We build 2U servers around one processor in an LGA 4677 socket, and the chassis fans alone can't keep the hotter processors in range.
We need an active CPU cooler, with its own fan, that a technician can fit and remove on site.

1. Volume is 20,000 a year. This is a mid-priced server part: cost matters, but a failure in the field costs more.
2. It carries 270 W continuously with 35 °C inlet air, and the processor lid stays below 80 °C.
3. The chassis is 88.9 mm high outside and leaves 70 mm above the lid. The socket sets a base outline of 118 x 78 mm. Everything, latches included but not the fan lead, stays within 135 x 90 mm.
4. Mass is at most 500 g.
5. Air moves along the length of the cooler, in line with the chassis air.
6. The fan runs from a 12 V, 4-pin PWM header at 2.54 mm pitch and draws at most 1.5 A.
7. The lid's contact area is 72 x 51 mm. The cooler's contact face is flat within 0.08 mm.
8. Four M4 studs stand on 102.6 x 57.6 mm. Springs in the socket's hardware load each to about 250 N.
9. A T30 bit tightens the cooler from straight above to 0.9 N m. No fastener comes loose from it.
10. It must not rock on the contacts while the first stud is tightened. The socket has four catches, 58.5 mm from centre lengthwise and 21.4 mm sideways, about 3 mm below the lid's top. Each sees 25 N.
11. Latches work by finger with at most 15 N, and a 30 N push against their stops leaves them unbent.
12. The fan can be replaced on site.
13. The maker casts, stamps and moulds small parts. It can't mould PEEK, and heat treatment is sent out.

The designer's answer:

**What 270 W asks of a 70 mm space**

The heat enters through 72 x 51 mm and has to leave through a large fin area. At an air rise of 20 K the flow is 270 / (1.15 × 1005 × 20) = 0.0117 m³/s, or 42 m³/h, and it has to pass narrow gaps.

The plain answer is a solid base with upright fins. At the height limit these would be about 65 mm tall. In gaps of 1.2 mm the air takes about 85 W/m²K, so for 0.3 mm aluminium m = √(2 × 85 / (220 × 0.0003)) = 51 per metre, and the fin efficiency is tanh(3.3) / 3.3 = 0.30. Most of the metal would stay cold.

Heat pipes bring the heat to level fins instead. No point of a fin is then more than about 16 mm from a pipe, and the same sum gives about 0.8.

**The fan goes in the middle**

A 70 mm fan would fill the whole height with nothing under it, so the fan is a 60 mm one, 25 thick. Its free flow of 88 m³/h is about twice what the 20 K rise needs.

On top of the fins it would take 25 mm of their height and blow across the chassis air. At one end it would cover two studs: even pushed out to the 135 mm limit it spans 42.5 to 67.5 mm from the centre and 30 mm to each side, and the studs stand at 51.3 and 28.8. The bit couldn't reach them.

Between two fin stacks it clears all four. Each pipe can also be a U with a leg in both stacks, so a leg carries 270 / 10 = 27 W.

**Pipes and fins**

Five 6 mm pipes are flattened to 7.7 x 2.8 and lie at 8 mm pitch on a copper contact plate. Their bends have a 15 mm radius and end 17.5 mm above the frame's underside, so the fins start at 18. The legs spread to three places in the wide part of each stack and two in its narrow nose.

Each stack has 31 aluminium fins, 0.3 thick at 1.5 pitch. They are 72.4 mm wide near the fan and 34.6 at the outer end. This T shape leaves 8.1 mm from a nut's axis to the nearest fin, enough for the bit and its shank.

Copper fins would weigh about 62 × 2,430 × 0.3 mm³ × 8.96 g/cm³ = 400 g, which breaks the mass limit with the rest added. Aluminium takes about 120 g.

**Clamping without bowing the contact face**

The nuts pull 1,000 N at the corners and the lid pushes back in the middle. A solid copper base 4.5 mm thick would weigh 370 g. The frame is therefore die-cast A380, with copper only where heat passes.

Two rails, rising 14.4 mm above its underside, stiffen it. The bending moment at the middle is 500 × (51.3 − 18) = 16,700 N mm, which gives about 100 MPa at the rail tops. Without rails the sum is about 240 MPa, above the alloy's yield of about 160.

The pipes need a window about 40 mm wide in the frame. The 1.9 mm plate alone would bow about 0.14 mm across it. A 0.91 mm copper bridge is soldered over the pipes and onto the frame, so that plate, pipes and bridge act as one sandwich.

**Nuts that stay, latches that can't be forgotten**

Each nut is moulded with a T30 recess and a flange. It turns in a plastic retainer and can rise 3.8 mm before three hooks stop it. PEEK is ruled out, so the nut is unfilled PPSU.

For the catches, a moulded lever and a bent wire both fit. The 25 N acts 4.4 mm beyond the frame's edge. On a 1.4 mm round section that is 110 / 0.27 = 410 MPa, which breaks glass-filled nylon but suits hard 301 spring wire.

The wire turns 32° on a journal shut in between retainer and frame. Unlocked, its bail stands across the nut and blocks the bit; locked, it leaves the nut open. The bail is bent 6° narrow, so its tail presses on the retainer and holds the inner arm against a small pip between the two positions.

**Holding the fan and closing its gaps**

Two steel brackets, riveted to the fan, have flared wings and a top lip that end 0.5 mm from the fins, so little air runs back round the fan. Four M3 screws beside the fan hold their feet.

**Processes at 20,000 a year**

- The frame's holes, seat and slots are cored with draft; only the screw holes are drilled and tapped.
- Plate and bridge are blanked from strip, so each has one thickness.
- Fins and brackets come from progressive dies. A die draws a collar all round each pipe hole, so the solder channel beside the pipe is 5.2 mm wide.
- Nuts and retainers are injection moulded with draft.
- Wires are bent on a wire former with an inside radius of at least one wire diameter, and sent out for stress relief.
- Frame and fins are nickel plated, so that solder wets the aluminium; the bridge is plated too.

Pipes, fan, rivets and screws are bought. The pipes come sealed and bent to drawing, since nothing may be welded or brazed on them after filling.

**Order of assembly**

1. Frame, plate, pipes, bridge and fin stacks are joined with tin-bismuth solder in one low-temperature reflow.
2. The contact face is skimmed, about 0.04 mm proud in the middle, and plated.
3. Retainers lie upside down in a nest and receive wires and nuts. The soldered sink is set on their pegs, and these are staked.
4. The fan, riveted to its brackets, is lowered in and screwed down.
5. Labels and thermal grease follow.

**Check against the brief**

Points 9 and 11 each name a change that the model below still lacks, and it can't be released without both.

1. Volume: the tooling suits 20,000 a year. Cost: not costed; pieces and tooling have to be priced before release. Field life: not shown. The fan sits in air at about 35 + 20 / 2 = 45 °C, and its supplier has to state its life there.
2. Heat: to be tested. The estimate is a lid at about 71 °C, against 80. The real flow has to be worked out from the fan's curve and the stacks' resistance.
3. Size: met. The fan's top is 66.0 mm above the lid with the grease, of 70 allowed, the base is 118 x 78, and the locked wires make it 120.2 x 79.8, within 135 x 90.
4. Mass: not shown. An estimated 425 to 460 g may leave only 8 % below 500, so pieces and solder have to be summed and a sample weighed.
5. Air direction: met, with fan axis and fins along the 118 mm length.
6. Fan supply: met, 12 W at 12 V, or 1 A of 1.5, through a 4-pin plug at 2.54 mm.
7. Contact area: met, 76 x 55 over 72 x 51. Flatness: to be tested after skimming. Under full clamp load the corners may dish by an estimated 0.08 mm, which uses up the whole allowance. The face is therefore skimmed about 0.04 mm proud in the middle, which leaves 0.08 − 0.04 = 0.04 mm of dish under load but takes a shaped cut. The plate is blanked flat, so the drawing of the soldered sink has to give that shape.
8. Studs: fit met. The holes are 5.2 mm on 102.6 x 57.6. At 250 N each the frame bears about 100 MPa of its 160, but creep of the nuts' plastic threads in the heat is to be tested.
9. Bit and loose fasteners: access met, 8.1 mm beside the axis where a 1/4 inch hex shank needs 3.7; 0.9 N m in the plastic nut to be tested. The nuts stay captive, but the four bracket screws come loose when the fan is changed, so there the target is missed. They must give way to captive screws that stay in the brackets' feet; their fit beside the fan has to be worked out, and they cost more.
10. Catches: the 25 N is met by calculation, 410 MPa in spring wire that yields above 1,000. Rocking within the play of hooks and journals is to be tested.
11. Latch force: to be tested, an estimated 1 to 3 N. The 30 N push has no margin, since the wire is estimated to yield at about that load, so there the target is missed. A 1.6 mm wire would raise the load to 30 × (1.6 / 1.4)³ = 45 N, and the latch force to an estimated 3 × (1.6 / 1.4)⁴ = 5 N at most. But its tail would be 1.7 times as stiff, too stiff to spring over the pip as the bail is now bent. Bail, pip and retainer have to be worked out together for the thicker wire, and the push then tested.
12. Fan replacement: met, since fan and brackets lift out together, but its four screws aren't captive and need a long, slim magnetic driver.
13. Maker's limits: met for PEEK and heat treatment. Nothing is moulded in PEEK, and the wires' stress relief is sent out. Whether the maker also solders, skims, plates and bends wire has to be asked.

Three trade-offs remain. The fins start 13.5 mm above the frame's top, so some air passes under them. The two pipe collars in each nose leave only (34.6 − 16.6) / 34.6 × 1.2 / 1.5 = 42 % of its width open. And a damaged wire means a new retainer too.

design.py (build123d, millimetres) builds the pieces and their assembly, and ends with product, the parts list, where each made piece names the folder of its shop programs. Its other words: bodies: what moves as one, the first standing still; joins: how the copies of a body hold; joints: a tree, each at 0 in the pose drawn; holds_by: the pair that keeps a setting, or hand, or load; flexible: thin and springy; stops: copies that meet at the end of a range; followers: pushed along until they touch; cables: drawn only; order: each copy with the way it comes from, and how far; show: about six seconds of the product at work; stands: false if it is held, hung or bolted down; mounted: what a wall, door or bench holds; set: formed after fitting; prop: only held or worked on; bends: pressed aside as the other moves; part_of: the larger machine; limbs: a latch, tab or flap that bends as part of its piece; yearly: how many are made in a year; spec: the ratings, loads, sizes and flows of such a product; turn: leaves its place by turning; tools: tool points with their payload.

FILE: design.py
"""2U twin-tower heat pipe cooler for an LGA 4677 server processor. Heights count from the underside of the frame."""
from functools import cache
from math import acos, atan2, cos, degrees, radians, sin, tan

from build123d import *


BASE, SIDES = (Align.CENTER, Align.CENTER, Align.MIN), (1, -1)

# Frame: LGA 4677 heat sink outline and stud pattern
FRAME_L, FRAME_W, FRAME_T, CAST_DRAFT = 118, 78, 4.5, 1.5
STUD_X, STUD_Y, STUD_HOLE = 51.3, 28.8, 5.2
NOTCH_X, NOTCH_Y0, NOTCH_Y1 = 54.2, 17.4, 25.8
PAD_X, PAD_Y, CORNER_CUT = 57.4, 29.2, 3.8
RAIL_L, RAIL_T, RAIL_TOP = 83, 2, 14.4
PEGS, PEG_HOLE, PEG_RECESS_D, PEG_RECESS_H = [(47.4, 23.6), (54.3, 34.4)], 2.6, 5.4, 1.9  # for the retainers
EJECTOR_X, EJECTOR_D, EJECTOR_DEPTH = (32, 52.8), 4.6, 0.1
SCREW_X, SCREW_Y, SCREW_D, SCREW_L, SCREW_HEAD_D, SCREW_HEAD_H = 9, 33.3, 3, 4, 5.6, 2.4  # M3 bracket screws
WELL_L, WELL_W, WELL_Z = 27.8, 72.6, 3.9  # takes the brackets' feet, so that their bends lie under the fan's edge
PLATE_L, PLATE_W, PLATE_T, PLATE_R, PLATE_SEAT, PLATE_PLAY = 76, 55, 1.9, 2, 1.1, 0.4
BRIDGE_L, BRIDGE_W, BRIDGE_T, BRIDGE_R, TONGUE_W, TONGUE_Y = 26.6, 41, 0.91, 1, 9, 33  # backs the pipes and the plate over the dies
DOWEL_Y, DOWEL_D, DOWEL_HOLE = 28, 3, 3.4  # place the bridge
GREASE_L, GREASE_W, GREASE_T = 72, 51, 0.1
CPU_L, CPU_W, CPU_H, CPU_BOARD = 77.5, 56.5, 5.2, 2  # LGA 4677 package

# Heat pipes
PIPE_D, PIPE_BEND, PIPE_PITCH, PIPE_TOP, PIPE_TIP_D, PIPE_TIP_H = 6, 15, 8, 64.3, 2.6, 3.5
PIPE_DOME_H, PIPE_DOME_R = 0.5, 0.6  # the closed end keeps its diameter into the top fin's collar
FLAT_W, FLAT_T, FLAT_RUNOUT = 7.7, WELL_Z - PLATE_SEAT, 50  # flattened over the plate
LONG_LEG_X = 50.3
MID_LEG_X, SPLAY_X, SPLAY = 28.5, 10, 40  # the three pipes under the labels
SPLAY_END = Vector(SPLAY_X, 2 * PIPE_PITCH) + Vector(sin(radians(SPLAY)), 1 - cos(radians(SPLAY))) * PIPE_BEND
SPLAY_LEG = SPLAY_END + Vector(PIPE_BEND, 0).rotate(Axis.Z, SPLAY)
LEGS = [(MID_LEG_X, 0), *[(x, s * y) for x, y in ((LONG_LEG_X, PIPE_PITCH), (SPLAY_LEG.X, SPLAY_LEG.Y)) for s in SIDES]]

# Fin stacks
FIN_T, FIN_PITCH, FIN_COUNT, FIN_TOP, FIN_R, FIN_SEAM = 0.3, 1.5, 31, 64.5, 1.8, 0.18
FIN_X0, FIN_X1, FIN_X2, FIN_WIDE, FIN_NARROW = 17.2, 43.2, FRAME_L / 2, 36.2, 17.3
LOCK_WIDE_X, LOCK_NARROW_X, LOCK_W = 22.9, 53.6, 1.2  # at each window the zipper die hooks a fin to the next; the hooks aren't drawn
COLLAR_D, FEED_SHOULDER = 6.2, 28
FEED_W, FEED_L = 5.2, 4.6  # the die draws the collar all round a hole, so the solder channel is wide enough not to split it
FIN_CORNERS = [(FIN_X2, FIN_NARROW, FIN_R), (FIN_X1, FIN_NARROW, 0), (FIN_X1, FIN_WIDE, FIN_R), (FIN_X0, FIN_WIDE, 0)]
FIN_SIDES = [(FIN_X0, LOCK_WIDE_X, FIN_X1 - FIN_R, FIN_WIDE), (FIN_X1 + FIN_T, LOCK_NARROW_X, FIN_X2 - FIN_R, FIN_NARROW)]
FLANGES = [(a, b, s * y) for x0, lock, x1, y in FIN_SIDES for a, b in ((x0, lock - LOCK_W / 2), (lock + LOCK_W / 2, x1)) for s in SIDES]
LABEL_L, LABEL_W, LABEL_T, LABEL_R = 25, 67, 0.1, 2

# Fan: 60 x 25 frame, holes on 50 x 50
FAN_S, FAN_T, FAN_P, FAN_HOLE, FAN_FLANGE, FAN_R = 60, 25, 50, 4.3, 3.7, 4.5
FAN_BARREL, FAN_MOUTH, FAN_MOUTH_H = 62.4, 65.4, 1.6
FAN_BORE, FAN_HUB, FAN_BLADES, FAN_STRUTS, FAN_STRUT = 57, 31, 7, 3, 3
LEAD_D, PLUG_PITCH, PLUG, PLUG_RIB, PLUG_Y = 1.1, 2.54, (10.6, 12.8, 4.8), 0.8, 66  # 4-pin PWM plug
RIVET_D, RIVET_HEAD_D, RIVET_HEAD_H, RIVET_BULB, RIVET_LEG, RIVET_PIN = 4, 6.4, 1.5, 5.6, 2.6, 2.4

# Fan brackets
SHEET, BEND_R = 0.61, 0.6
WING_Y, WING_ANGLE, WING_L, WING_Z0, WING_Z1 = 29.3, 35, 6.1, 6.4, 63  # wings and lip stop 0.5 short of the fins
LIP_TOP, LIP_X, LIP_Y0, LIP_Y1, LIP_END = 64.6, 16.7, 28.6, 34.6, 0.6
FOOT_X0, FOOT_X1, FOOT_Y0, FOOT_Y1, FOOT_R, FOOT_HOLE, FOOT_SLOT = 5.5, 11.8, 21, 35.9, 1.5, 3.4, 4
AIR_W, AIR_H, AIR_R, RIVET_HOLE = 55.6, 53.4, 22, 4.1
FAN_Z = WELL_Z + SHEET + BEND_R + FAN_S / 2

# Captive nuts: ISO 10664 T30 recess
NUT_D, NUT_H, FLANGE_D, FLANGE_T, FLANGE_CHAMFER, MOULD_DRAFT = 8.4, 16.1, 9.7, 2.5, 0.3, 0.6
LOBE_D, LOBE_ROOT_D, LOBE_DEPTH, LOBE_MOUTH = 5.6, 4.05, 4.3, 6.9
THREAD_D, THREAD_PITCH, THREAD_L, THREAD_MOUTH, CORE_D, CORE_L = 4, 0.7, 8.4, 4.8, 3.3, 9.5  # M4 for the socket's studs

# Anti-tilt wires, drawn locked: the toes lie under the socket's catches, and the bails leave the nuts free for the bit
WIRE_D, WIRE_R, BAIL_R, WIRE_CHAMFER, SWING = 1.4, 2.1, 3, 0.3, 32
PIVOT_Y, PIVOT_Z = 21.4, FRAME_T + WIRE_D / 2
BAIL_X0, BAIL_X1, BAIL_Y, BAIL_Z = 45.4, 57.5, 39.2, 21
HEEL_X, TOE_X, TOE_Z = 54.9, 60.1, -4.6
# Detent: the bail is bent narrower than it sits, so that its tail pushes the whole wire along the journal,
# and its inner arm, which is stiff so near the pivot, rides over a shallow pip on the retainer's cheek
TAIL_X, TAIL_ARM, TAIL_FLEX, BAIL_PRELOAD, PIP_ARM, PIP_FLANK, PIP_TIP = 52.6, 4.2, 1.5, 6, 4, 20, 0.1
PIP_X = BAIL_X0 + WIRE_D / 2 / cos(radians(PIP_FLANK)) - (PIP_ARM * sin(radians(SWING / 2)) - PIP_TIP) * tan(radians(PIP_FLANK))
PIP_RISE = BAIL_X0 + WIRE_D / 2 - PIP_X
TAIL_Y, TAIL_Z = PIVOT_Y + TAIL_ARM * sin(radians(SWING / 2)), PIVOT_Z + TAIL_ARM * cos(radians(SWING / 2))
LOCKED, ARM_SLOPE = degrees(atan2(BAIL_Z - PIVOT_Z, BAIL_Y - PIVOT_Y)), (BAIL_Z - TAIL_Z) / (BAIL_Y - TAIL_Y)

# Nut retainers
RIM_T, FLOOR_T, RIM_R, CAGE_R, CAGE_TOP = 1, 2, 5.9, 5.05, 12.8
FLOOR_X0, FLOOR_X1, FLOOR_Y0, FLOOR_Y1, FLOOR_GAP_Y, FLOOR_CUT = 44.1, 56.9, 22.6, 36.8, 32.6, 2.4
GUARD_T, GUARD_TOP, GUARD_ARC, GUARD_X = 1.5, 10, (37, 108), 54
HOOK_ARC, HOOK_R, HOOK_Z, HOOK_T, RELIEF_R, RELIEF_ARC = 20, 4.5, 10.8, 0.9, 7.5, 34
SPRING_HOOKS, POST_HOOK = (130, 315), 353  # their tips keep the nut upright; a spare nut is tilted under the post's hook and clicks past the others
POST_X, POST_Y, POST_GAP, LEDGE_Y, RAMP_Y = 56.9, 27, 0.5, 24, 31.4
POST_Z0, POST_Z1 = (TAIL_Z + (y - TAIL_Y) * ARM_SLOPE - WIRE_D / 2 * (1 + ARM_SLOPE**2) ** 0.5 - POST_GAP for y in (POST_Y, PAD_Y))
WALL_X, WALL_Y, WALL_T, WALL_KNEE, WALL_TOP, HOOD_X, HOOD_Y, HOOD_Z = 55.2, 19.2, 1.1, 10.6, 11.7, 50.9, 22.7, 10.4
TRACK_DRAFT, TRACK_Y = (TAIL_Z - FRAME_T) * tan(radians(MOULD_DRAFT)), 23.7  # the tail's track runs on past the hood, up to the nut's cage
CHEEK_X, CHEEK_T, CHEEK_Y, CHEEK_TOP = BAIL_X0 + WIRE_D / 2 + 0.1, 1.3, 25.4, 17  # carries the pip and stops the open wire
SADDLE_TOP, GROOVE, ARCH_H = 8.3, 1.6, 2.8  # the journal's bearing
PEG_D, PEG_HEAD_D, PEG_HEAD_H = 2.5, 4.4, 1.45  # heat staked under the frame

NUT_FLOAT = HOOK_Z - FRAME_T - FLANGE_T
LIFT = CPU_H + GREASE_T + PLATE_T - PLATE_SEAT


def rounded(corners, closed=True):
    """Lines and arcs through corners (x, y, radius) or (x, y, z, radius)."""
    points, marks = [Vector(*c[:-1]) for c in corners], []
    for i, (p, (*_, r)) in enumerate(zip(points, corners)):
        if not r:
            marks.append((p, None, p))
            continue
        a, b = (points[i - 1] - p).normalized(), (points[(i + 1) % len(points)] - p).normalized()
        half = acos(a.dot(b)) / 2
        marks.append((p + a * r / tan(half), p + (a + b).normalized() * (r / sin(half) - r), p + b * r / tan(half)))
    edges = []
    for i, (start, middle, end) in enumerate(marks):
        if (i or closed) and (start - marks[i - 1][2]).length > 1e-6:
            edges.append(Edge.make_line(marks[i - 1][2], start))
        if middle is not None:
            edges.append(Edge.make_three_point_arc(start, middle, end))
    return Wire(edges)


def outline(corners):
    """A face through corners (x, y), or (x, y, radius) where they are round."""
    face = Face(rounded([(*corner, 0)[:3] for corner in corners]))
    return face if face.normal_at().Z > 0 else -face


def both_sides(half):
    """Corners on the +y side, followed by their mirror image."""
    return half + [(x, -y, *r) for x, y, *r in reversed(half)]


def both_ends(half):
    """Corners at the +x end, followed by the same half a turn on."""
    return half + [(-x, -y, r) for x, y, r in half]


def sector(r0, r1, a0, a1):
    """A piece of a ring round the nut."""
    inner, outer = (Edge.make_circle(r, Plane((STUD_X, STUD_Y, 0)), a0, a1) for r in (r0, r1))
    return Face(Wire([Edge.make_line(inner @ 0, outer @ 0), outer, Edge.make_line(outer @ 1, inner @ 1), inner]))


def frame_outline():
    """Notched for the wires, with two opposite corners cut off."""
    end, side = FRAME_L / 2, FRAME_W / 2
    notch = [(end, NOTCH_Y0, 0.3), (NOTCH_X, NOTCH_Y0, 0.5), (NOTCH_X, NOTCH_Y1, 0.5), (end, NOTCH_Y1, 0.3), (end, PAD_Y, 0.3), (PAD_X, PAD_Y, 0.5)]
    cut = [(PAD_X - CORNER_CUT, -side, 1), (PAD_X, CORNER_CUT - side, 1)]
    return outline(both_ends(cut + both_sides(notch)[len(notch):] + notch + [(PAD_X, side, 0.4)]))


def frame_recesses():
    """The contact plate's seat and the room for the staked pegs, in the underside"""
    with BuildPart() as recesses:
        with BuildSketch():
            RectangleRounded(PLATE_L + 2 * PLATE_PLAY, PLATE_W + 2 * PLATE_PLAY, PLATE_R + PLATE_PLAY)
        extrude(amount=PLATE_SEAT, taper=2 * CAST_DRAFT)
        (inner_x, inner_y), (outer_x, outer_y) = PEGS
        with BuildSketch():
            with GridLocations(2 * inner_x, 2 * inner_y, 2, 2):
                Circle(PEG_RECESS_D / 2)
            with GridLocations(2 * outer_x + PEG_RECESS_D, 2 * outer_y, 2, 2):
                SlotCenterToCenter(PEG_RECESS_D, PEG_RECESS_D)
        extrude(amount=PEG_RECESS_H, taper=2 * CAST_DRAFT)
    return recesses.part


def make_frame(tapped=True):
    half = PIPE_PITCH / 2
    across, slope = Vector(0, half).rotate(Axis.Z, SPLAY), tan(radians(SPLAY))
    near, far = SPLAY_LEG - across, SPLAY_LEG + across
    slots = [(MID_LEG_X - 1, half, 1.5), (LONG_LEG_X, half, 3), (LONG_LEG_X, 3 * half, 3), (near.X - (near.Y - 3 * half) / slope, 3 * half, 1.2),
             (near.X, near.Y, 3), (far.X, far.Y, 3), (far.X - (far.Y - 5 * half) / slope, 5 * half, PIPE_BEND - half)]
    with BuildPart() as frame:
        extrude(frame_outline(), FRAME_T, taper=CAST_DRAFT)
        with BuildSketch(Plane.XY.offset(FRAME_T)):  # rails
            with GridLocations(0, FRAME_W - RAIL_T - 2 * FRAME_T * tan(radians(CAST_DRAFT)), 1, 2):
                Rectangle(RAIL_L, RAIL_T)
        extrude(amount=RAIL_TOP - FRAME_T, taper=CAST_DRAFT)
        roots = frame.edges().filter_by(Axis.X).filter_by_position(Axis.Z, FRAME_T - 0.01, FRAME_T + 0.01)
        fillet([e for e in roots if abs(e.length - RAIL_L) < 0.1 and abs(e.center().Y) < FRAME_W / 2 - RAIL_T], 0.5)
        with BuildSketch(Plane.XY.offset(PLATE_SEAT)):  # pipe slots
            add(outline(both_ends(both_sides(slots)[len(slots):] + slots)))
        extrude(amount=FRAME_T - PLATE_SEAT, taper=-2 * CAST_DRAFT, mode=Mode.SUBTRACT)
        with BuildSketch(Plane.XY.offset(FRAME_T)):
            RectangleRounded(WELL_L, WELL_W, 1)
        extrude(amount=WELL_Z - FRAME_T, taper=2 * CAST_DRAFT, mode=Mode.SUBTRACT)
        with BuildSketch(Plane.XY.offset(WELL_Z)), GridLocations(0, 2 * DOWEL_Y, 1, 2):
            Circle(DOWEL_D / 2)
        extrude(amount=FRAME_T - WELL_Z, taper=2 * CAST_DRAFT)
        add(frame_recesses(), mode=Mode.SUBTRACT)
        for (x, y), d in (((STUD_X, STUD_Y), STUD_HOLE), *[(peg, PEG_HOLE) for peg in PEGS]):  # cored holes
            with GridLocations(2 * x, 2 * y, 2, 2):
                Cone(d / 2, d / 2 + FRAME_T * tan(radians(CAST_DRAFT)), FRAME_T, align=BASE, mode=Mode.SUBTRACT)
        with Locations(*[(s * x, 0, FRAME_T) for x in EJECTOR_X for s in SIDES]):  # ejector marks
            Cylinder(EJECTOR_D / 2, 2 * EJECTOR_DEPTH, mode=Mode.SUBTRACT)
        if tapped:
            with GridLocations(2 * SCREW_X, 2 * SCREW_Y, 2, 2):
                Cylinder(SCREW_D / 2, FRAME_T, align=BASE, mode=Mode.SUBTRACT)
    return frame.part


def make_sheet(length, width, radius, thickness):
    with BuildPart() as sheet:
        with BuildSketch():
            RectangleRounded(length, width, radius)
        extrude(amount=thickness)
    return sheet.part


def make_contact_plate():
    return make_sheet(PLATE_L, PLATE_W, PLATE_R, PLATE_T)


def bridge_corners():
    """Covers the flat of the pipes; a tongue reaches the frame on each side, between the brackets' feet."""
    quarter = [(BRIDGE_L / 2, BRIDGE_W / 2, BRIDGE_R), (TONGUE_W / 2, BRIDGE_W / 2, BRIDGE_R), (TONGUE_W / 2, TONGUE_Y, BRIDGE_R)]
    return both_ends(both_sides(quarter)[len(quarter):] + quarter)


def make_bridge():
    with BuildPart() as bridge:
        with BuildSketch():
            add(outline(bridge_corners()))
            with GridLocations(0, 2 * DOWEL_Y, 1, 2):
                Circle(DOWEL_HOLE / 2, mode=Mode.SUBTRACT)
        extrude(amount=BRIDGE_T)
    return bridge.part


def make_label():
    return make_sheet(LABEL_L, LABEL_W, LABEL_R, LABEL_T)


def make_grease():
    """The printed squares, merged into one film by the processor"""
    return make_sheet(GREASE_L, GREASE_W, PLATE_R, GREASE_T)


def make_processor():
    with BuildPart() as processor:
        Box(CPU_L, CPU_W, CPU_BOARD, align=BASE)
        add(make_sheet(GREASE_L, GREASE_W, PLATE_R, CPU_H))
    return processor.part


def make_pipe(straight, splay=0, domed=1):
    """A U with a flat middle; each end turns aside by splay, then rises and becomes round. One end is domed, the other swaged and sealed."""
    z = PLATE_SEAT + FLAT_T / 2
    with BuildLine(Plane.XY.offset(z)) as bed:
        Line((0, 0), (straight, 0))
        if splay:
            CenterArc((straight, PIPE_BEND), PIPE_BEND, -90, splay)
    run, up = Wire(bed.line.edges()), Vector(0, 0, 1)
    heading = run % 1
    across = up.cross(heading)
    bend = Plane(run @ 1 + up * PIPE_BEND, -up, -across)
    runout, rise = Edge.make_circle(PIPE_BEND, bend, 0, FLAT_RUNOUT), Edge.make_circle(PIPE_BEND, bend, FLAT_RUNOUT, 90)
    foot = rise @ 1
    with BuildPart() as pipe:
        with BuildSketch(Plane.YZ.shift_origin((0, 0, z))):
            SlotOverall(FLAT_W, FLAT_T)
        sweep(path=bed.line)
        with BuildSketch(Plane(runout @ 0, across, heading)):
            SlotOverall(FLAT_W, FLAT_T)
        with BuildSketch(Plane(runout @ 1, across, runout % 1)):
            Circle(PIPE_D / 2)
        sweep(path=runout, multisection=True)
        with BuildSketch(Plane(rise @ 0, across, rise % 0)):
            Circle(PIPE_D / 2)
        sweep(path=rise)
        split(bisect_by=Plane.XY.offset(PLATE_SEAT))
        mirror(about=Plane.YZ)
        r, top, neck = PIPE_D / 2, PIPE_TOP - foot.Z, PIPE_TIP_D / 2
        dome = [(r, top - PIPE_DOME_H, PIPE_DOME_R), (neck, top, r)]
        tip = [(r, top - PIPE_TIP_H), (neck, top - 1.6), (neck, top, neck)]
        for end, corners in ((domed, dome), (-domed, tip)):  # legs
            with BuildSketch(Plane((end * foot.X, foot.Y, foot.Z), across, across.cross(up))):
                add(outline([(0, 0), (r, 0), *corners, (0, top)]))
            revolve(axis=Axis((end * foot.X, foot.Y, 0), up))
    return pipe.part


def make_middle_pipe():
    return make_pipe(MID_LEG_X - PIPE_BEND)


def make_long_pipe():
    return make_pipe(LONG_LEG_X - PIPE_BEND)


def make_splayed_pipe():
    return make_pipe(SPLAY_X, SPLAY, -1)


def keyhole(x, y, grow=0):
    """A pipe's hole in a fin, with a side channel for the solder needle; under the label the channel lies along the air."""
    r, w, way = COLLAR_D / 2 + grow, FEED_W / 2 + grow, -90 if x > FIN_X1 else 0
    shoulder = r * tan(radians(FEED_SHOULDER / 2))
    half = [(-r, r, r - 0.01), (shoulder, r, r - 0.01), (shoulder + (r - w) / tan(radians(FEED_SHOULDER)), w, 2 * FIN_T - grow), (FEED_L + grow, w, w - 0.01)]
    turned = [(Vector(u, v).rotate(Axis.Z, way), radius) for u, v, radius in both_sides(half)]
    return [(x + p.X, y + p.Y, radius) for p, radius in turned]


@cache
def make_rear_fins():
    """The zipped stack as one solid: what the air gaps leave standing are the flanges and collars."""
    height, levels = FIN_COUNT * FIN_PITCH, [FIN_TOP - k * FIN_PITCH for k in range(FIN_COUNT)]
    with BuildPart() as gap:
        with BuildSketch(Plane.XY.offset(-FIN_T)):
            Rectangle(2 * FRAME_L, FRAME_W)
            for x0, x1, y in FLANGES:
                with Locations(((x0 + x1) / 2, y)):
                    Rectangle(x1 - x0, 2 * FIN_T, mode=Mode.SUBTRACT)
            add([outline(keyhole(x, y, FIN_T)) for x, y in LEGS], mode=Mode.SUBTRACT)
        extrude(amount=FIN_T - FIN_PITCH)
    with BuildPart() as stack:
        with BuildSketch(Plane.XY.offset(FIN_TOP)):
            add(outline(both_sides(FIN_CORNERS)))
        extrude(amount=-height)
        for x0, _, x1, y in FIN_SIDES:  # each fold's outer edge shows as a seam
            with BuildSketch(Plane.YZ.offset(x0)), Locations(*[(s * y, z) for z in levels for s in SIDES]):
                Rectangle(FIN_SEAM, FIN_SEAM, rotation=45)
            extrude(amount=x1 - x0, mode=Mode.SUBTRACT)
        with Locations(*[(0, 0, z) for z in levels]):
            add(gap.part, mode=Mode.SUBTRACT)
        with BuildSketch(Plane.XY.offset(FIN_TOP)):
            add([outline(keyhole(x, y)) for x, y in LEGS])
        extrude(amount=-height, mode=Mode.SUBTRACT)
    return stack.part


def make_front_fins():
    return make_rear_fins().mirror(Plane.YZ)

def make_bracket():
    """Stands on the fan's +x face; its wings and lip flare out to the fins."""
    face, back, outer = FAN_T / 2, FAN_T / 2 + SHEET, BEND_R + SHEET
    with BuildPart() as bracket:
        with BuildSketch(Plane.XY.offset(WING_Z0)):  # plate and wings
            centre = Vector(back + BEND_R, WING_Y)
            with BuildLine():
                inner = CenterArc(centre, BEND_R, 180, -WING_ANGLE)
                outside = CenterArc(centre, outer, 180, -WING_ANGLE)
                wing = inner % 1 * WING_L
                Polyline(inner @ 1, inner @ 1 + wing, outside @ 1 + wing, outside @ 1)
                Polyline(inner @ 0, (back, 0), (face, 0), outside @ 0)
            make_face()
            mirror(about=Plane.XZ)
        extrude(amount=WING_Z1 - WING_Z0)
        with BuildSketch(Plane.XZ):  # lip
            add(outline([(face, WING_Z1), (back, WING_Z1), (back, LIP_TOP - SHEET, BEND_R), (LIP_X, LIP_TOP - SHEET), (LIP_X, LIP_TOP), (face, LIP_TOP, outer)]))
        extrude(amount=LIP_Y0, both=True)
        with BuildSketch(Plane.XY.offset(LIP_TOP)):
            add(outline(both_sides([(LIP_X, LIP_Y1, 0), (LIP_X - LIP_END, LIP_Y1, 0), (face + outer, LIP_Y0, 0)])))
        extrude(amount=-SHEET)
        with BuildSketch(Plane.XZ.offset(-FOOT_Y0)):  # feet
            add(outline([(back, WING_Z0), (face, WING_Z0), (face, WELL_Z + SHEET, BEND_R), (FOOT_X1, WELL_Z + SHEET), (FOOT_X1, WELL_Z), (back, WELL_Z, outer)]))
        extrude(amount=FOOT_Y0 - LIP_Y0)
        with BuildSketch(Plane.XY.offset(WELL_Z)):
            add(outline([(FOOT_X1, FOOT_Y0), (FOOT_X1, FOOT_Y1, FOOT_R), (FOOT_X0, FOOT_Y1, FOOT_R), (FOOT_X0, FOOT_Y0, FOOT_R)]))
            with Locations((SCREW_X, SCREW_Y)):  # the slot takes up the scatter of fan and bend
                SlotOverall(FOOT_SLOT, FOOT_HOLE, mode=Mode.SUBTRACT)
        extrude(amount=SHEET)
        mirror(about=Plane.XZ)
        with BuildSketch(Plane.YZ.shift_origin((0, 0, FAN_Z)).offset(face)):  # air opening and rivet holes
            RectangleRounded(AIR_W, AIR_H, AIR_R)
            with GridLocations(FAN_P, FAN_P, 2, 2):
                Circle(RIVET_HOLE / 2)
        extrude(amount=SHEET, mode=Mode.SUBTRACT)
    return bracket.part


def make_fan_frame():
    """The axis is z; the air leaves at +z, past the struts."""
    inner = FAN_T / 2 - FAN_FLANGE
    with BuildPart() as frame:
        with BuildSketch(Plane.XY.offset(inner)):
            RectangleRounded(FAN_S, FAN_S, FAN_R)
            with GridLocations(FAN_P, FAN_P, 2, 2):
                Circle(FAN_HOLE / 2, mode=Mode.SUBTRACT)
        extrude(amount=FAN_FLANGE)
        Cylinder(FAN_BARREL / 2, inner, align=BASE)
        with Locations((0, 0, inner - FAN_MOUTH_H)):
            Cone(FAN_BARREL / 2, FAN_MOUTH / 2, FAN_MOUTH_H, align=BASE)
        mirror(about=Plane.XY)
        Box(FAN_S, FAN_S, FAN_T, mode=Mode.INTERSECT)
        Hole(FAN_BORE / 2)
        with BuildSketch(Plane.XY.offset(FAN_T / 2)):  # motor base and struts
            Circle(FAN_HUB / 2)
            with PolarLocations((FAN_BORE + FAN_HUB) / 4, FAN_STRUTS, 90):
                Rectangle((FAN_BORE - FAN_HUB) / 2 + 1, FAN_STRUT)
        extrude(amount=-FAN_STRUT)
    return frame.part


def make_fan_rotor():
    """Hub and blades"""
    low, high, tip = 0.5 - FAN_T / 2, FAN_T / 2 - FAN_STRUT - 0.4, FAN_BORE / 2 - 0.8
    with BuildPart() as blade:
        for r, lean in ((FAN_HUB / 2 - 4, 55), (tip + 2, 35)):
            chord = (high - low - 3) / sin(radians(lean))
            with BuildSketch(Plane((r, 0, (low + high) / 2), (0, cos(radians(lean)), -sin(radians(lean))), (1, 0, 0))):
                with BuildLine():
                    SagittaArc((-chord / 2, 0), (chord / 2, 0), -2.4)
                    SagittaArc((-chord / 2, 0), (chord / 2, 0), -1.2)
                make_face()
        loft()
        Cylinder(tip, FAN_T, mode=Mode.INTERSECT)
    with BuildPart() as rotor:
        with Locations((0, 0, low)):
            Cylinder(FAN_HUB / 2, high - low, align=BASE)
        fillet(rotor.edges().group_by(Axis.Z)[0], 1.2)
        with PolarLocations(0, FAN_BLADES):
            add(blade.part)
    return rotor.part


def make_fan_plug():
    """Four sockets at 2.54, and two key ribs either side of the header's tongue, which spans pins 1 to 3; pin 1 is at +x"""
    with BuildPart() as plug:
        Box(*PLUG, align=BASE)
        with Locations((PLUG_PITCH / 2, 0, PLUG[2])), GridLocations(2 * PLUG_PITCH + PLUG_RIB + 0.2, 0, 2, 1):
            Box(PLUG_RIB, PLUG[1], 1, align=BASE)
        with Locations((0, PLUG[1] / 2, PLUG[2] / 2)), GridLocations(PLUG_PITCH, 0, 4, 1):
            Box(1, PLUG[1], 1, mode=Mode.SUBTRACT)
    return plug.part


def make_rivet():
    """Push rivet as set: the pin has spread four legs behind the fan's flange."""
    grip = SHEET + FAN_FLANGE
    with BuildPart() as rivet:
        with BuildSketch(Plane.XZ):
            add(outline([(0, RIVET_HEAD_H), (RIVET_HEAD_D / 2, RIVET_HEAD_H, 1), (RIVET_HEAD_D / 2, 0), (RIVET_D / 2, 0), (RIVET_D / 2, -SHEET),
                         (FAN_HOLE / 2, -SHEET - 0.3), (FAN_HOLE / 2, -grip), (RIVET_BULB / 2, -grip - 1.2, 0.5), (RIVET_BULB / 2 - 0.5, -grip - RIVET_LEG, 0.4), (0, -grip - RIVET_LEG)]))
        revolve()
        with Locations((0, 0, -grip - RIVET_LEG)), PolarLocations(0, 2, 45, 180):
            Box(RIVET_HEAD_D, 1, RIVET_LEG, align=BASE, mode=Mode.SUBTRACT)
        with Locations((0, 0, -grip - RIVET_LEG - 0.5)):
            Cylinder(RIVET_PIN / 2, grip, align=BASE)
            Sphere(RIVET_PIN / 2 - 0.02)
    return rivet.part


def make_screw():
    """ISO 7045 pan head"""
    with BuildPart() as screw:
        Cylinder(SCREW_HEAD_D / 2, SCREW_HEAD_H, align=BASE)
        fillet(screw.edges().group_by(Axis.Z)[-1], 1.2)
        with Locations((0, 0, -SCREW_L)):
            Cylinder(SCREW_D / 2, SCREW_L, align=BASE)
        with Locations((0, 0, SCREW_HEAD_H)), PolarLocations(0, 2, 0, 180):
            Box(3, 0.7, 3, mode=Mode.SUBTRACT)
    return screw.part


def make_nut(tapped=True):
    slope = tan(radians(MOULD_DRAFT))
    with BuildPart() as nut:
        Cylinder(FLANGE_D / 2, FLANGE_T, align=BASE)
        chamfer(nut.edges().group_by(Axis.Z)[0], FLANGE_CHAMFER)
        Cone(NUT_D / 2, NUT_D / 2 - NUT_H * slope, NUT_H, align=BASE)
        fillet(nut.edges().group_by(Axis.Z)[-1], 0.3)
        for z, grow in ((NUT_H, LOBE_DEPTH * slope / 2), (NUT_H - LOBE_DEPTH, -LOBE_DEPTH * slope / 2)):
            tip, root = LOBE_D / 2 + grow, LOBE_ROOT_D / 2 + grow
            radii = [0.63 * tip + 0.37 * root, tip, 0.63 * tip + 0.37 * root, root]
            points = [Vector(r, 0).rotate(Axis.Z, 60 * k + a) for k in range(7) for r, a in zip(radii, (-10, 0, 10, 30))]
            with BuildSketch(Plane.XY.offset(z)):
                with BuildLine():
                    for i in range(0, 24, 2):
                        ThreePointArc(*points[i:i + 3])
                make_face()
        loft(mode=Mode.SUBTRACT)
        with Locations((0, 0, NUT_H - 0.9)):  # lead-in for the bit
            Cone(LOBE_ROOT_D / 2 - 0.2, LOBE_MOUTH / 2, 0.9, align=BASE, mode=Mode.SUBTRACT)
        core, thread, mouth = CORE_D / 2, THREAD_D / 2, THREAD_MOUTH / 2
        cored = [(core, 0), (core - CORE_L * slope, CORE_L), (0, CORE_L)]
        drilled = [(mouth, 0), (thread, mouth - thread), (thread, THREAD_L), (core, THREAD_L), (core, NUT_H), (0, NUT_H)]
        with BuildSketch(Plane.XZ):  # the tap drill goes through the web under the recess and takes the gate with it
            add(outline([(0, 0), *(drilled if tapped else cored)]))
        revolve(mode=Mode.SUBTRACT)
    return nut.part


def wire_corners(hand):
    """From the tail over the bail and along the journal to the toe; hand = -1 is the mirror image."""
    corners = [(TAIL_X, TAIL_Y, TAIL_Z, 0), (BAIL_X1, TAIL_Y, TAIL_Z, WIRE_R), (BAIL_X1, BAIL_Y, BAIL_Z, BAIL_R), (BAIL_X0, BAIL_Y, BAIL_Z, BAIL_R),
               (BAIL_X0, PIVOT_Y, PIVOT_Z, WIRE_R), (BAIL_X1, PIVOT_Y, PIVOT_Z, WIRE_R), (HEEL_X, PIVOT_Y, TOE_Z, WIRE_R), (TOE_X, PIVOT_Y, TOE_Z, 0)]
    return [(x, hand * y, z, r) for x, y, z, r in corners]


def make_wire(hand):
    path = rounded(wire_corners(hand), closed=False)
    with BuildPart() as wire:
        with BuildSketch(Plane(path @ 0, z_dir=path % 0)):
            Circle(WIRE_D / 2)
        sweep(path=path)
        chamfer(wire.faces().filter_by(GeomType.PLANE).edges(), WIRE_CHAMFER)
    return wire.part


def arm_plane(swing, side):
    """Touches the bail's inner arm at that swing, from above (side = 1) or below."""
    return Plane((BAIL_X0, PIVOT_Y, PIVOT_Z), (1, 0, 0), Vector(0, 0, 1).rotate(Axis.X, LOCKED + swing)).offset(side * WIRE_D / 2)


def arm_slot(length):
    """The room for the bail's inner arm, beside the cheek; its slanting end stops the open wire"""
    with BuildPart() as slot:
        with Locations((CHEEK_X, CHEEK_Y + 0.3, FRAME_T)):
            Box(length, CHEEK_Y - WALL_Y, CHEEK_TOP - FRAME_T, align=(Align.MAX, Align.MAX, Align.MIN))
        split(bisect_by=arm_plane(SWING, 1), keep=Keep.BOTTOM)
    return slot.part


def retainer_undersides():
    """The room for the wire's journal and its tail"""
    deck, bend = Plane.XY.offset(FRAME_T), BAIL_X0 + WIRE_R
    wall = TAIL_X - TRACK_DRAFT
    with BuildPart() as rooms:
        with BuildSketch(deck):  # arch over the bend
            add(outline([(BAIL_X0, PIVOT_Y), (CHEEK_X, PIVOT_Y - GROOVE / 2), (bend, PIVOT_Y - GROOVE / 2), (bend, PIVOT_Y + GROOVE / 2), (BAIL_X0, PIVOT_Y + WIRE_R)]))
        extrude(amount=ARCH_H)
        with Locations(((CHEEK_X + WALL_X) / 2 + 0.5, PIVOT_Y, FRAME_T)):  # groove: the frame shuts the journal in
            Box(WALL_X - CHEEK_X, GROOVE, GROOVE, align=BASE)
        with BuildSketch(deck), Locations((wall, WALL_Y)):  # under the hood, where the tail presses
            Rectangle(WALL_X + 1 - wall, HOOD_Y + 0.1 - WALL_Y, align=Align.MIN)
        extrude(amount=HOOD_Z - FRAME_T, taper=MOULD_DRAFT)
    return rooms.part


def make_retainer(hand, staked=True):
    """hand = -1 is the mirror image, which has the frame's cut corner."""
    deck, rim_z, floor_z = Plane.XY.offset(FRAME_T), FRAME_T + RIM_T, FRAME_T + FLOOR_T
    floor, back = Plane.XY.offset(floor_z), WALL_Y - WALL_T
    tip = [(FLOOR_X1, FLOOR_Y1, 0.8)] if hand > 0 else [(FLOOR_X1, FLOOR_Y1 - FLOOR_CUT, 0.8), (FLOOR_X1 - FLOOR_CUT, FLOOR_Y1, 0.8)]
    with BuildPart() as retainer:
        with BuildSketch(deck):  # ramp, which stops the locked wire's inner arm
            add(outline([(FLOOR_X0, LEDGE_Y), (CHEEK_X + CHEEK_T, LEDGE_Y), (CHEEK_X + CHEEK_T, STUD_Y), (CHEEK_X, RAMP_Y), (FLOOR_X0, RAMP_Y)]))
            with Locations((STUD_X, STUD_Y)):
                Circle(CAGE_R, mode=Mode.SUBTRACT)
        extrude(amount=CAGE_TOP - FRAME_T, taper=MOULD_DRAFT)
        split(bisect_by=arm_plane(0, -1), keep=Keep.BOTTOM)
        with BuildSketch(deck):  # floor
            add(outline([(FLOOR_X0, FLOOR_Y0), (WALL_X, FLOOR_Y0), (POST_X, LEDGE_Y), (FRAME_L / 2, LEDGE_Y), (FRAME_L / 2, PAD_Y), (STUD_X + 1, PAD_Y),
                         (FLOOR_X1, FLOOR_GAP_Y), *tip, (FLOOR_X0, FLOOR_Y1, 0.8)]))
        extrude(amount=FLOOR_T)
        with BuildSketch(floor), Locations((POST_X, POST_Y)):  # post, which backs its outer arm under a hard push
            Rectangle(FRAME_L / 2 - POST_X, PAD_Y - POST_Y, align=Align.MIN)
        extrude(amount=POST_Z1 - floor_z, taper=MOULD_DRAFT)
        with BuildSketch(Plane.YZ.offset(POST_X)):
            add(outline([(POST_Y, POST_Z0), (PAD_Y, POST_Z1), (POST_Y, POST_Z1)]))
        extrude(amount=FRAME_L / 2 - POST_X, mode=Mode.SUBTRACT)
        with Locations((STUD_X, STUD_Y, FRAME_T)):  # rim round the nut's flange
            Cylinder(RIM_R, RIM_T, align=BASE)
            Cylinder(CAGE_R, FLOOR_T, align=BASE, mode=Mode.SUBTRACT)
        with BuildSketch(floor):  # guard, sloping down at its outer end
            add(sector(CAGE_R, CAGE_R + GUARD_T, *GUARD_ARC))
        extrude(amount=GUARD_TOP - floor_z, taper=MOULD_DRAFT)
        with BuildSketch(Plane.XZ.offset(-STUD_Y)):
            add(outline([(FLOOR_X1, floor_z), (FLOOR_X1, GUARD_TOP), (GUARD_X, GUARD_TOP)]))
        extrude(amount=STUD_Y - FLOOR_Y1, mode=Mode.SUBTRACT)
        with BuildSketch(floor):  # reliefs, which let the spring hooks bend from the rim
            add([sector(HOOK_R, RELIEF_R, angle - RELIEF_ARC / 2, angle + RELIEF_ARC / 2) for angle in SPRING_HOOKS])
        extrude(amount=rim_z - floor_z, mode=Mode.SUBTRACT)
        for x0, x1, y1, top in ((FLOOR_X0, WALL_X, HOOD_Y, SADDLE_TOP), (FLOOR_X0, WALL_X, WALL_Y + 0.2, WALL_TOP),  # saddle, back wall, hood, track and cheek
                                (HOOD_X, WALL_X, HOOD_Y, WALL_TOP), (HOOD_X, TAIL_X + TRACK_DRAFT, TRACK_Y, HOOD_Z),
                                (FLOOR_X0, CHEEK_X + CHEEK_T, CHEEK_Y, CHEEK_TOP)):
            with BuildSketch(deck), Locations((x0, back)):
                Rectangle(x1 - x0, y1 - back, align=Align.MIN)
            extrude(amount=top - FRAME_T, taper=MOULD_DRAFT)
        with BuildSketch(Plane.YZ):  # the back of hood and cheek slopes
            add(outline([(back, WALL_KNEE), (FLOOR_Y0, CHEEK_TOP), (back, CHEEK_TOP)]))
        extrude(amount=WALL_X, mode=Mode.SUBTRACT)
        catch = HOOK_Z + FLANGE_D / 2 - HOOK_R
        for angle in (*SPRING_HOOKS, POST_HOOK):  # hooks over the nut's flange, sloped both ways
            outward = Vector(1, 0).rotate(Axis.Z, angle - HOOK_ARC / 2)
            with BuildSketch(Plane((STUD_X, STUD_Y, 0), outward, outward.cross(Vector(0, 0, 1)))):
                add(outline([(CAGE_R, rim_z), (CAGE_R + HOOK_T, rim_z), (CAGE_R + HOOK_T - 0.1, catch), (CAGE_R + 0.3, CAGE_TOP), (FLANGE_D / 2, CAGE_TOP),
                             (HOOK_R, CAGE_TOP - 0.5), (HOOK_R, catch), (FLANGE_D / 2 + 0.1, HOOK_Z - 0.1)]))
            revolve(axis=Axis((STUD_X, STUD_Y, 0), (0, 0, 1)), revolution_arc=HOOK_ARC)
        add([arm_slot(2 * CHEEK_T), retainer_undersides()], mode=Mode.SUBTRACT)
        pip = Vector(CHEEK_X, PIVOT_Y, PIVOT_Z) + Vector(0, PIP_ARM, 0).rotate(Axis.X, LOCKED + SWING / 2)
        with Locations(Plane(pip, z_dir=(-1, 0, 0))):  # the detent's pip
            Cone(PIP_TIP + (CHEEK_X - PIP_X) / tan(radians(PIP_FLANK)), PIP_TIP, CHEEK_X - PIP_X, align=BASE)
        tail = 0 if staked else 0.85 * PEG_HEAD_H * (PEG_HEAD_D / PEG_D) ** 2
        with BuildSketch(deck), Locations(*PEGS):
            Circle(PEG_D / 2)
        extrude(amount=PEG_RECESS_H - FRAME_T - tail)
        if staked:
            with BuildSketch(Plane.XY.offset(PEG_RECESS_H)), Locations(*PEGS):
                Circle(PEG_HEAD_D / 2)
            extrude(amount=-PEG_HEAD_H)
            fillet(retainer.edges().group_by(Axis.Z)[0], 1.2)
        else:
            chamfer(retainer.edges().group_by(Axis.Z)[0], PEG_D / 4)
    return retainer.part if hand > 0 else retainer.part.mirror(Plane.XZ)


# Corners 1 and 2 take the right-hand retainer and wire, 3 and 4 the left-hand ones
CORNERS = [(1, 1), (-1, -1), (1, -1), (-1, 1)]
TURNS = [Location((0, 0, LIFT), (0, 0, a)) for a in (0, 180)]
FAN = Location(Plane((0, 0, LIFT + FAN_Z), (0, 0, -1), (1, 0, 0)))

if __name__ == "__main__":
    bracket, rivet, screw, nut, label = make_bracket(), make_rivet(), make_screw(), make_nut(), make_label()
    long_pipe, splayed_pipe = make_long_pipe(), make_splayed_pipe()
    right_retainer, left_retainer, right_wire, left_wire = make_retainer(1), make_retainer(-1), make_wire(1), make_wire(-1)
    assembly = Compound(children=[
        Location((0, 0, LIFT)) * make_frame(),  # Frame-1
        Location((0, 0, LIFT + PLATE_SEAT - PLATE_T)) * make_contact_plate(),  # Contact plate-1
        Location((0, 0, CPU_H)) * make_grease(),  # Thermal grease-1
        Location((0, 0, 0)) * make_processor(),  # Processor-1
        Location((0, 0, LIFT)) * make_middle_pipe(),  # Middle heat pipe-1
        *[turn * Pos(0, PIPE_PITCH) * long_pipe for turn in TURNS],  # Long heat pipe
        *[turn * Pos(0, 2 * PIPE_PITCH) * splayed_pipe for turn in TURNS],  # Splayed heat pipe
        Location((0, 0, LIFT + WELL_Z)) * make_bridge(),  # Pipe bridge-1
        Location((0, 0, LIFT)) * make_front_fins(),  # Front fin stack-1
        Location((0, 0, LIFT)) * make_rear_fins(),  # Rear fin stack-1
        *[turn * Pos((FIN_X0 + FIN_X1) / 2, 0, FIN_TOP) * label for turn in TURNS],  # Label
        FAN * make_fan_frame(),  # Fan frame-1
        FAN * make_fan_rotor(),  # Fan rotor-1
        Location((0, PLUG_Y)) * make_fan_plug(),  # Fan plug-1
        *[turn * bracket for turn in TURNS],  # Fan bracket
        *[turn * Pos(FAN_T / 2 + SHEET, y * FAN_P / 2, FAN_Z + z * FAN_P / 2) * Rot(0, 90, 0) * rivet for turn in TURNS for y in SIDES for z in SIDES],  # Push rivet
        *[Location((x * SCREW_X, y * SCREW_Y, LIFT + WELL_Z + SHEET)) * screw for x, y in CORNERS],  # Bracket screw
        *[turn * right_retainer for turn in TURNS],  # Right retainer
        *[turn * left_retainer for turn in TURNS],  # Left retainer
        *[turn * right_wire for turn in TURNS],  # Right wire
        *[turn * left_wire for turn in TURNS],  # Left wire
        *[Location((x * STUD_X, y * STUD_Y, LIFT + FRAME_T)) * nut for x, y in CORNERS],  # Nut
    ])


def copies(name, count):
    return [f"{name}-{k + 1}" for k in range(count)]


FAN_UNIT = "PWM axial fan 60 x 60 x 25, 12 V 12 W, 52 CFM 304 Pa, 10000 rpm, two ball bearings, 4-pin plug"
PIPES = ["Middle heat pipe-1", *copies("Long heat pipe", 2), *copies("Splayed heat pipe", 2)]
STACKS, SKINS = ["Front fin stack-1", "Rear fin stack-1"], ["Contact plate-1", "Pipe bridge-1"]
RETAINERS = copies("Right retainer", 2) + copies("Left retainer", 2)
WIRES = copies("Right wire", 2) + copies("Left wire", 2)
NUTS, RIVETS, SCREWS, BRACKETS = copies("Nut", 4), copies("Push rivet", 8), copies("Bracket screw", 4), copies("Fan bracket", 2)
WIRE_JOINTS, TAILS, NUT_JOINTS = ([f"{name} {k + 1}" for k in range(4)] for name in ("wire", "tail", "nut"))
NUT_SLIDES, NUT_TURNS, WIRE_SLIDES, WIRE_TURNS = ([f"{name}.{way}" for name in names] for names in (NUT_JOINTS, WIRE_JOINTS) for way in ("slide", "turn"))
UP, DOWN = [0, 0, 1], [0, 0, -1]

product = {
    "name": "2U active CPU cooler",
    "yearly": 20000,
    "part_of": "2U server with an LGA 4677 socket",
    "stands": False,
    "mounted": ["Frame-1"],  # held by the four nuts on the socket's sprung studs

    "pieces": {
        "Frame": {"folder": "frame", "material": "aluminium A380", "finish": "nickel"},
        "Contact plate": {"folder": "contact_plate", "material": "copper", "finish": "nickel"},
        "Pipe bridge": {"folder": "bridge", "material": "copper", "finish": "nickel"},
        "Front fin stack": {"folder": "front_fins", "material": "aluminium 1050-H14", "finish": "nickel"},
        "Rear fin stack": {"folder": "rear_fins", "material": "aluminium 1050-H14", "finish": "nickel"},
        "Label": {"folder": "label", "material": "PET", "finish": "#f2fff5 plastic"},
        "Fan bracket": {"folder": "bracket", "material": "steel DC01", "finish": "black paint"},
        "Right retainer": {"folder": "right_retainer", "material": "PA6-GF30 V0", "finish": "black plastic", "set": True},
        "Left retainer": {"folder": "left_retainer", "material": "PA6-GF30 V0", "finish": "black plastic", "set": True},
        "Right wire": {"folder": "right_wire", "material": "stainless spring steel 301", "finish": "stainless steel", "flexible": True},  # both stress relieved
        "Left wire": {"folder": "left_wire", "material": "stainless spring steel 301", "finish": "stainless steel", "flexible": True},
        "Nut": {"folder": "nut", "material": "PPSU", "finish": "#e8cc98 plastic"},
        "Middle heat pipe": {"bought": "heat pipe 6 x 168, sintered, bent and flattened to drawing, nickel plated", "material": "copper", "finish": "nickel", "grams": 14},
        "Long heat pipe": {"bought": "heat pipe 6 x 211, sintered, bent and flattened to drawing, nickel plated", "material": "copper", "finish": "nickel", "grams": 17},
        "Splayed heat pipe": {"bought": "heat pipe 6 x 182, sintered, bent and flattened to drawing, nickel plated", "material": "copper", "finish": "nickel", "grams": 15},
        "Fan frame": {"bought": FAN_UNIT, "material": "pbt, glass-filled", "finish": "black plastic", "grams": 38},
        "Fan rotor": {"bought": FAN_UNIT, "material": "pbt, glass-filled, on a steel ring magnet", "finish": "black plastic", "grams": 26},
        "Fan plug": {"bought": "4-pin PWM fan plug, 2.54 pitch", "material": "PA6", "finish": "black plastic", "grams": 1},
        "Push rivet": {"bought": "nylon push rivet 4 x 7", "material": "PA6", "finish": "black plastic", "grams": 0.2},
        "Bracket screw": {"bought": "ISO7045 M3x4", "finish": "blackened steel"},  # with a locking patch on its thread
        "Thermal grease": {"bought": "thermal grease pad 72 x 51 x 0.1, 6 W/mK", "material": "silicone", "finish": "grey plastic", "grams": 1},
        "Processor": {"bought": "processor LGA 4677, 270 W", "material": "copper", "finish": "nickel", "grams": 100, "prop": True},
    },
    "bodies": {"frame": ["Frame-1"], "rotor": ["Fan rotor-1"],
               **{name: [copy] for name, copy in zip(WIRE_JOINTS + NUT_JOINTS, WIRES + NUTS)}},
    "joins": [["Thermal grease-1", "Contact plate-1", "glue"], ["Thermal grease-1", "Processor-1", "rests"],  # the paste only clings, and the nuts press it on the lid
              *[[skin, "Frame-1", "solder"] for skin in SKINS],  # tin-bismuth, all joints in one reflow; it fills the gaps between the flat pipes
              *[[pipe, other, "solder"] for pipe in PIPES for other in SKINS + STACKS],
              ["Label-1", "Rear fin stack-1", "glue"], ["Label-2", "Front fin stack-1", "glue"],
              *[[rivet, other, "snap"] for k, rivet in enumerate(RIVETS) for other in ("Fan frame-1", BRACKETS[k // 4])],
              *[[retainer, "Frame-1", "stake"] for retainer in RETAINERS]],
    "joints": [{"name": "fan", "type": "hinge", "on": "frame", "moves": "rotor", "at": [0, 0, LIFT + FAN_Z], "axis": [1, 0, 0]},
               *[{"name": name, "type": "turn-slide", "on": "frame", "moves": name, "at": [x * HOOD_X, y * PIVOT_Y, LIFT + PIVOT_Z], "axis": [y, 0, 0],
                  "range": {"slide": sorted([0, -x * y * PIP_RISE]), "turn": [0, SWING]}, "holds_by": [wire, retainer]}
                 for name, wire, retainer, (x, y) in zip(WIRE_JOINTS, WIRES, RETAINERS, CORNERS)],
               *[{"name": name, "type": "turn-slide", "on": "frame", "moves": name, "at": [x * STUD_X, y * STUD_Y, LIFT + FRAME_T], "axis": UP,
                  "range": [0, NUT_FLOAT]} for name, (x, y) in zip(NUT_JOINTS, CORNERS)]],  # on its stud a nut is a screw
    "stops": [*[{"joint": joint, "at": at, "between": [wire, retainer]} for joint, wire, retainer in zip(WIRE_TURNS, WIRES, RETAINERS) for at in (0, SWING)],
              *[{"joint": joint, "at": at, "between": [nut, other]}
                for joint, nut, retainer in zip(NUT_SLIDES, NUTS, RETAINERS) for at, other in ((0, "Frame-1"), (NUT_FLOAT, retainer))]],
    "limbs": [{"name": name, "of": wire, "box": [[HOOD_X, -BAIL_Y, FRAME_T + ARCH_H], [TOE_X, BAIL_Y, BAIL_Z - BAIL_R]],  # the whole bail flexes, at 4 N/mm
               "at": [x * BAIL_X1, y * (BAIL_Y - BAIL_R / ARM_SLOPE), LIFT + BAIL_Z - BAIL_R], "axis": [0, -x * ARM_SLOPE, x * y], "range": [0, TAIL_FLEX]}
              for name, wire, (x, y) in zip(TAILS, WIRES, CORNERS)],
    "followers": [{"joint": name, "between": [wire, retainer], "toward": x * y}  # the tail, sprung against the hood, pushes the arm on the pip with 8 to 9 N
                  for name, wire, retainer, (x, y) in zip(WIRE_SLIDES, WIRES, RETAINERS, CORNERS)],
    "bends": [[wire, retainer] for wire, retainer in zip(WIRES, RETAINERS)],
    "cables": [{"d": LEAD_D, "finish": f"{colour} plastic",  # ground, 12 V, speed and PWM; the lead leaves between the screws, and is 300 long
                "through": [["frame", [k * LEAD_D, FAN_S / 2, LIFT + FAN_Z], [0, 1, 0]], ["frame", [k * 2 * LEAD_D, FRAME_W / 2 + 7, 20], [0, 0.4, -1]],
                            ["frame", [k * PLUG_PITCH, PLUG_Y - PLUG[1] / 2, PLUG[2] / 2], [0, 1, 0]]]}
               for k, colour in zip((1.5, 0.5, -0.5, -1.5), ("black", "yellow", "green", "blue"))],
    "order": [{"put": RETAINERS},  # upside down in the staking nest; each open bail passes over its retainer's back and into it from the underside
              *[{"put": [wire], "turn": {"at": [0, y * PIVOT_Y, LIFT + PIVOT_Z], "axis": [y, 0, 0], "angle": SWING},
                 "path": [[0, 0, -7], [-1.6 * x, -1.8 * y, 0], [0, -15 * y, 0]]} for wire, (x, y) in zip(WIRES, CORNERS)],
              {"put": NUTS, "from": DOWN, "travel": 20},
              {"group": "sink", "steps": [{"put": ["Frame-1"]}, {"put": ["Contact plate-1"], "from": DOWN, "travel": 10},
                                          {"put": PIPES, "from": UP, "travel": 20}, {"put": ["Pipe bridge-1"], "from": UP, "travel": 65},
                                          {"put": STACKS, "from": UP, "travel": 50}]},
              {"put": ["@sink"], "from": DOWN, "travel": 75},
              {"group": "fan", "steps": [{"put": ["Fan frame-1", "Fan rotor-1"]},
                                         {"put": BRACKETS[:1], "from": [1, 0, 0], "travel": 15}, {"put": RIVETS[:4], "from": [1, 0, 0], "travel": 15},
                                         {"put": BRACKETS[1:], "from": [-1, 0, 0], "travel": 15}, {"put": RIVETS[4:], "from": [-1, 0, 0], "travel": 15}]},
              {"put": ["@fan"], "from": UP, "travel": 65},
              {"put": SCREWS, "from": UP, "travel": 65},
              {"put": ["Fan plug-1"], "from": UP, "travel": 10},
              {"put": copies("Label", 2), "from": UP, "travel": 10},
              {"put": ["Thermal grease-1"], "from": DOWN, "travel": 10},
              {"put": ["Processor-1"], "from": DOWN, "travel": 15}],
    "show": [{"move": dict.fromkeys(NUT_SLIDES, NUT_FLOAT) | dict.fromkeys(NUT_TURNS, 360 * NUT_FLOAT / THREAD_PITCH), "seconds": 1.2},
             *[{"move": dict.fromkeys(WIRE_TURNS, swing) | dict.fromkeys(TAILS, flex), "seconds": 0.4}
               for swing, flex in ((SWING / 2, TAIL_FLEX), (SWING, 0), (SWING / 2, TAIL_FLEX), (0, 0))],
             {"move": dict.fromkeys(NUT_SLIDES + NUT_TURNS, 0), "seconds": 1.2},
             {"move": {"fan": 2880}, "seconds": 2.5, "steady": True}],
    "spec": {"grams": 425, "volts": 12, "watts": 12,
             "mates": [["Fan frame-1", "fan 60"], ["Fan bracket-1", "fan 60 seat"], ["Nut-1", "M4"]],
             "swap": {"pull": UP, "grip": "Front fin stack-1", "release": "wire 1.turn", "tools": True, "undo": NUTS},
             "air": {"in": [-1, 0, 0], "watts": 270, "rise": 20},
             "loads": [*[{"on": nut, "newtons": 250, "way": DOWN} for nut in NUTS], {"joint": "wire 1.turn", "newtons": 30},
                       {"on": WIRES[0], "newtons": 25, "way": DOWN, "at": [BAIL_X1 + 1, PIVOT_Y, LIFT + TOE_Z]}]},  # the catch, while the far nut is tight alone
}
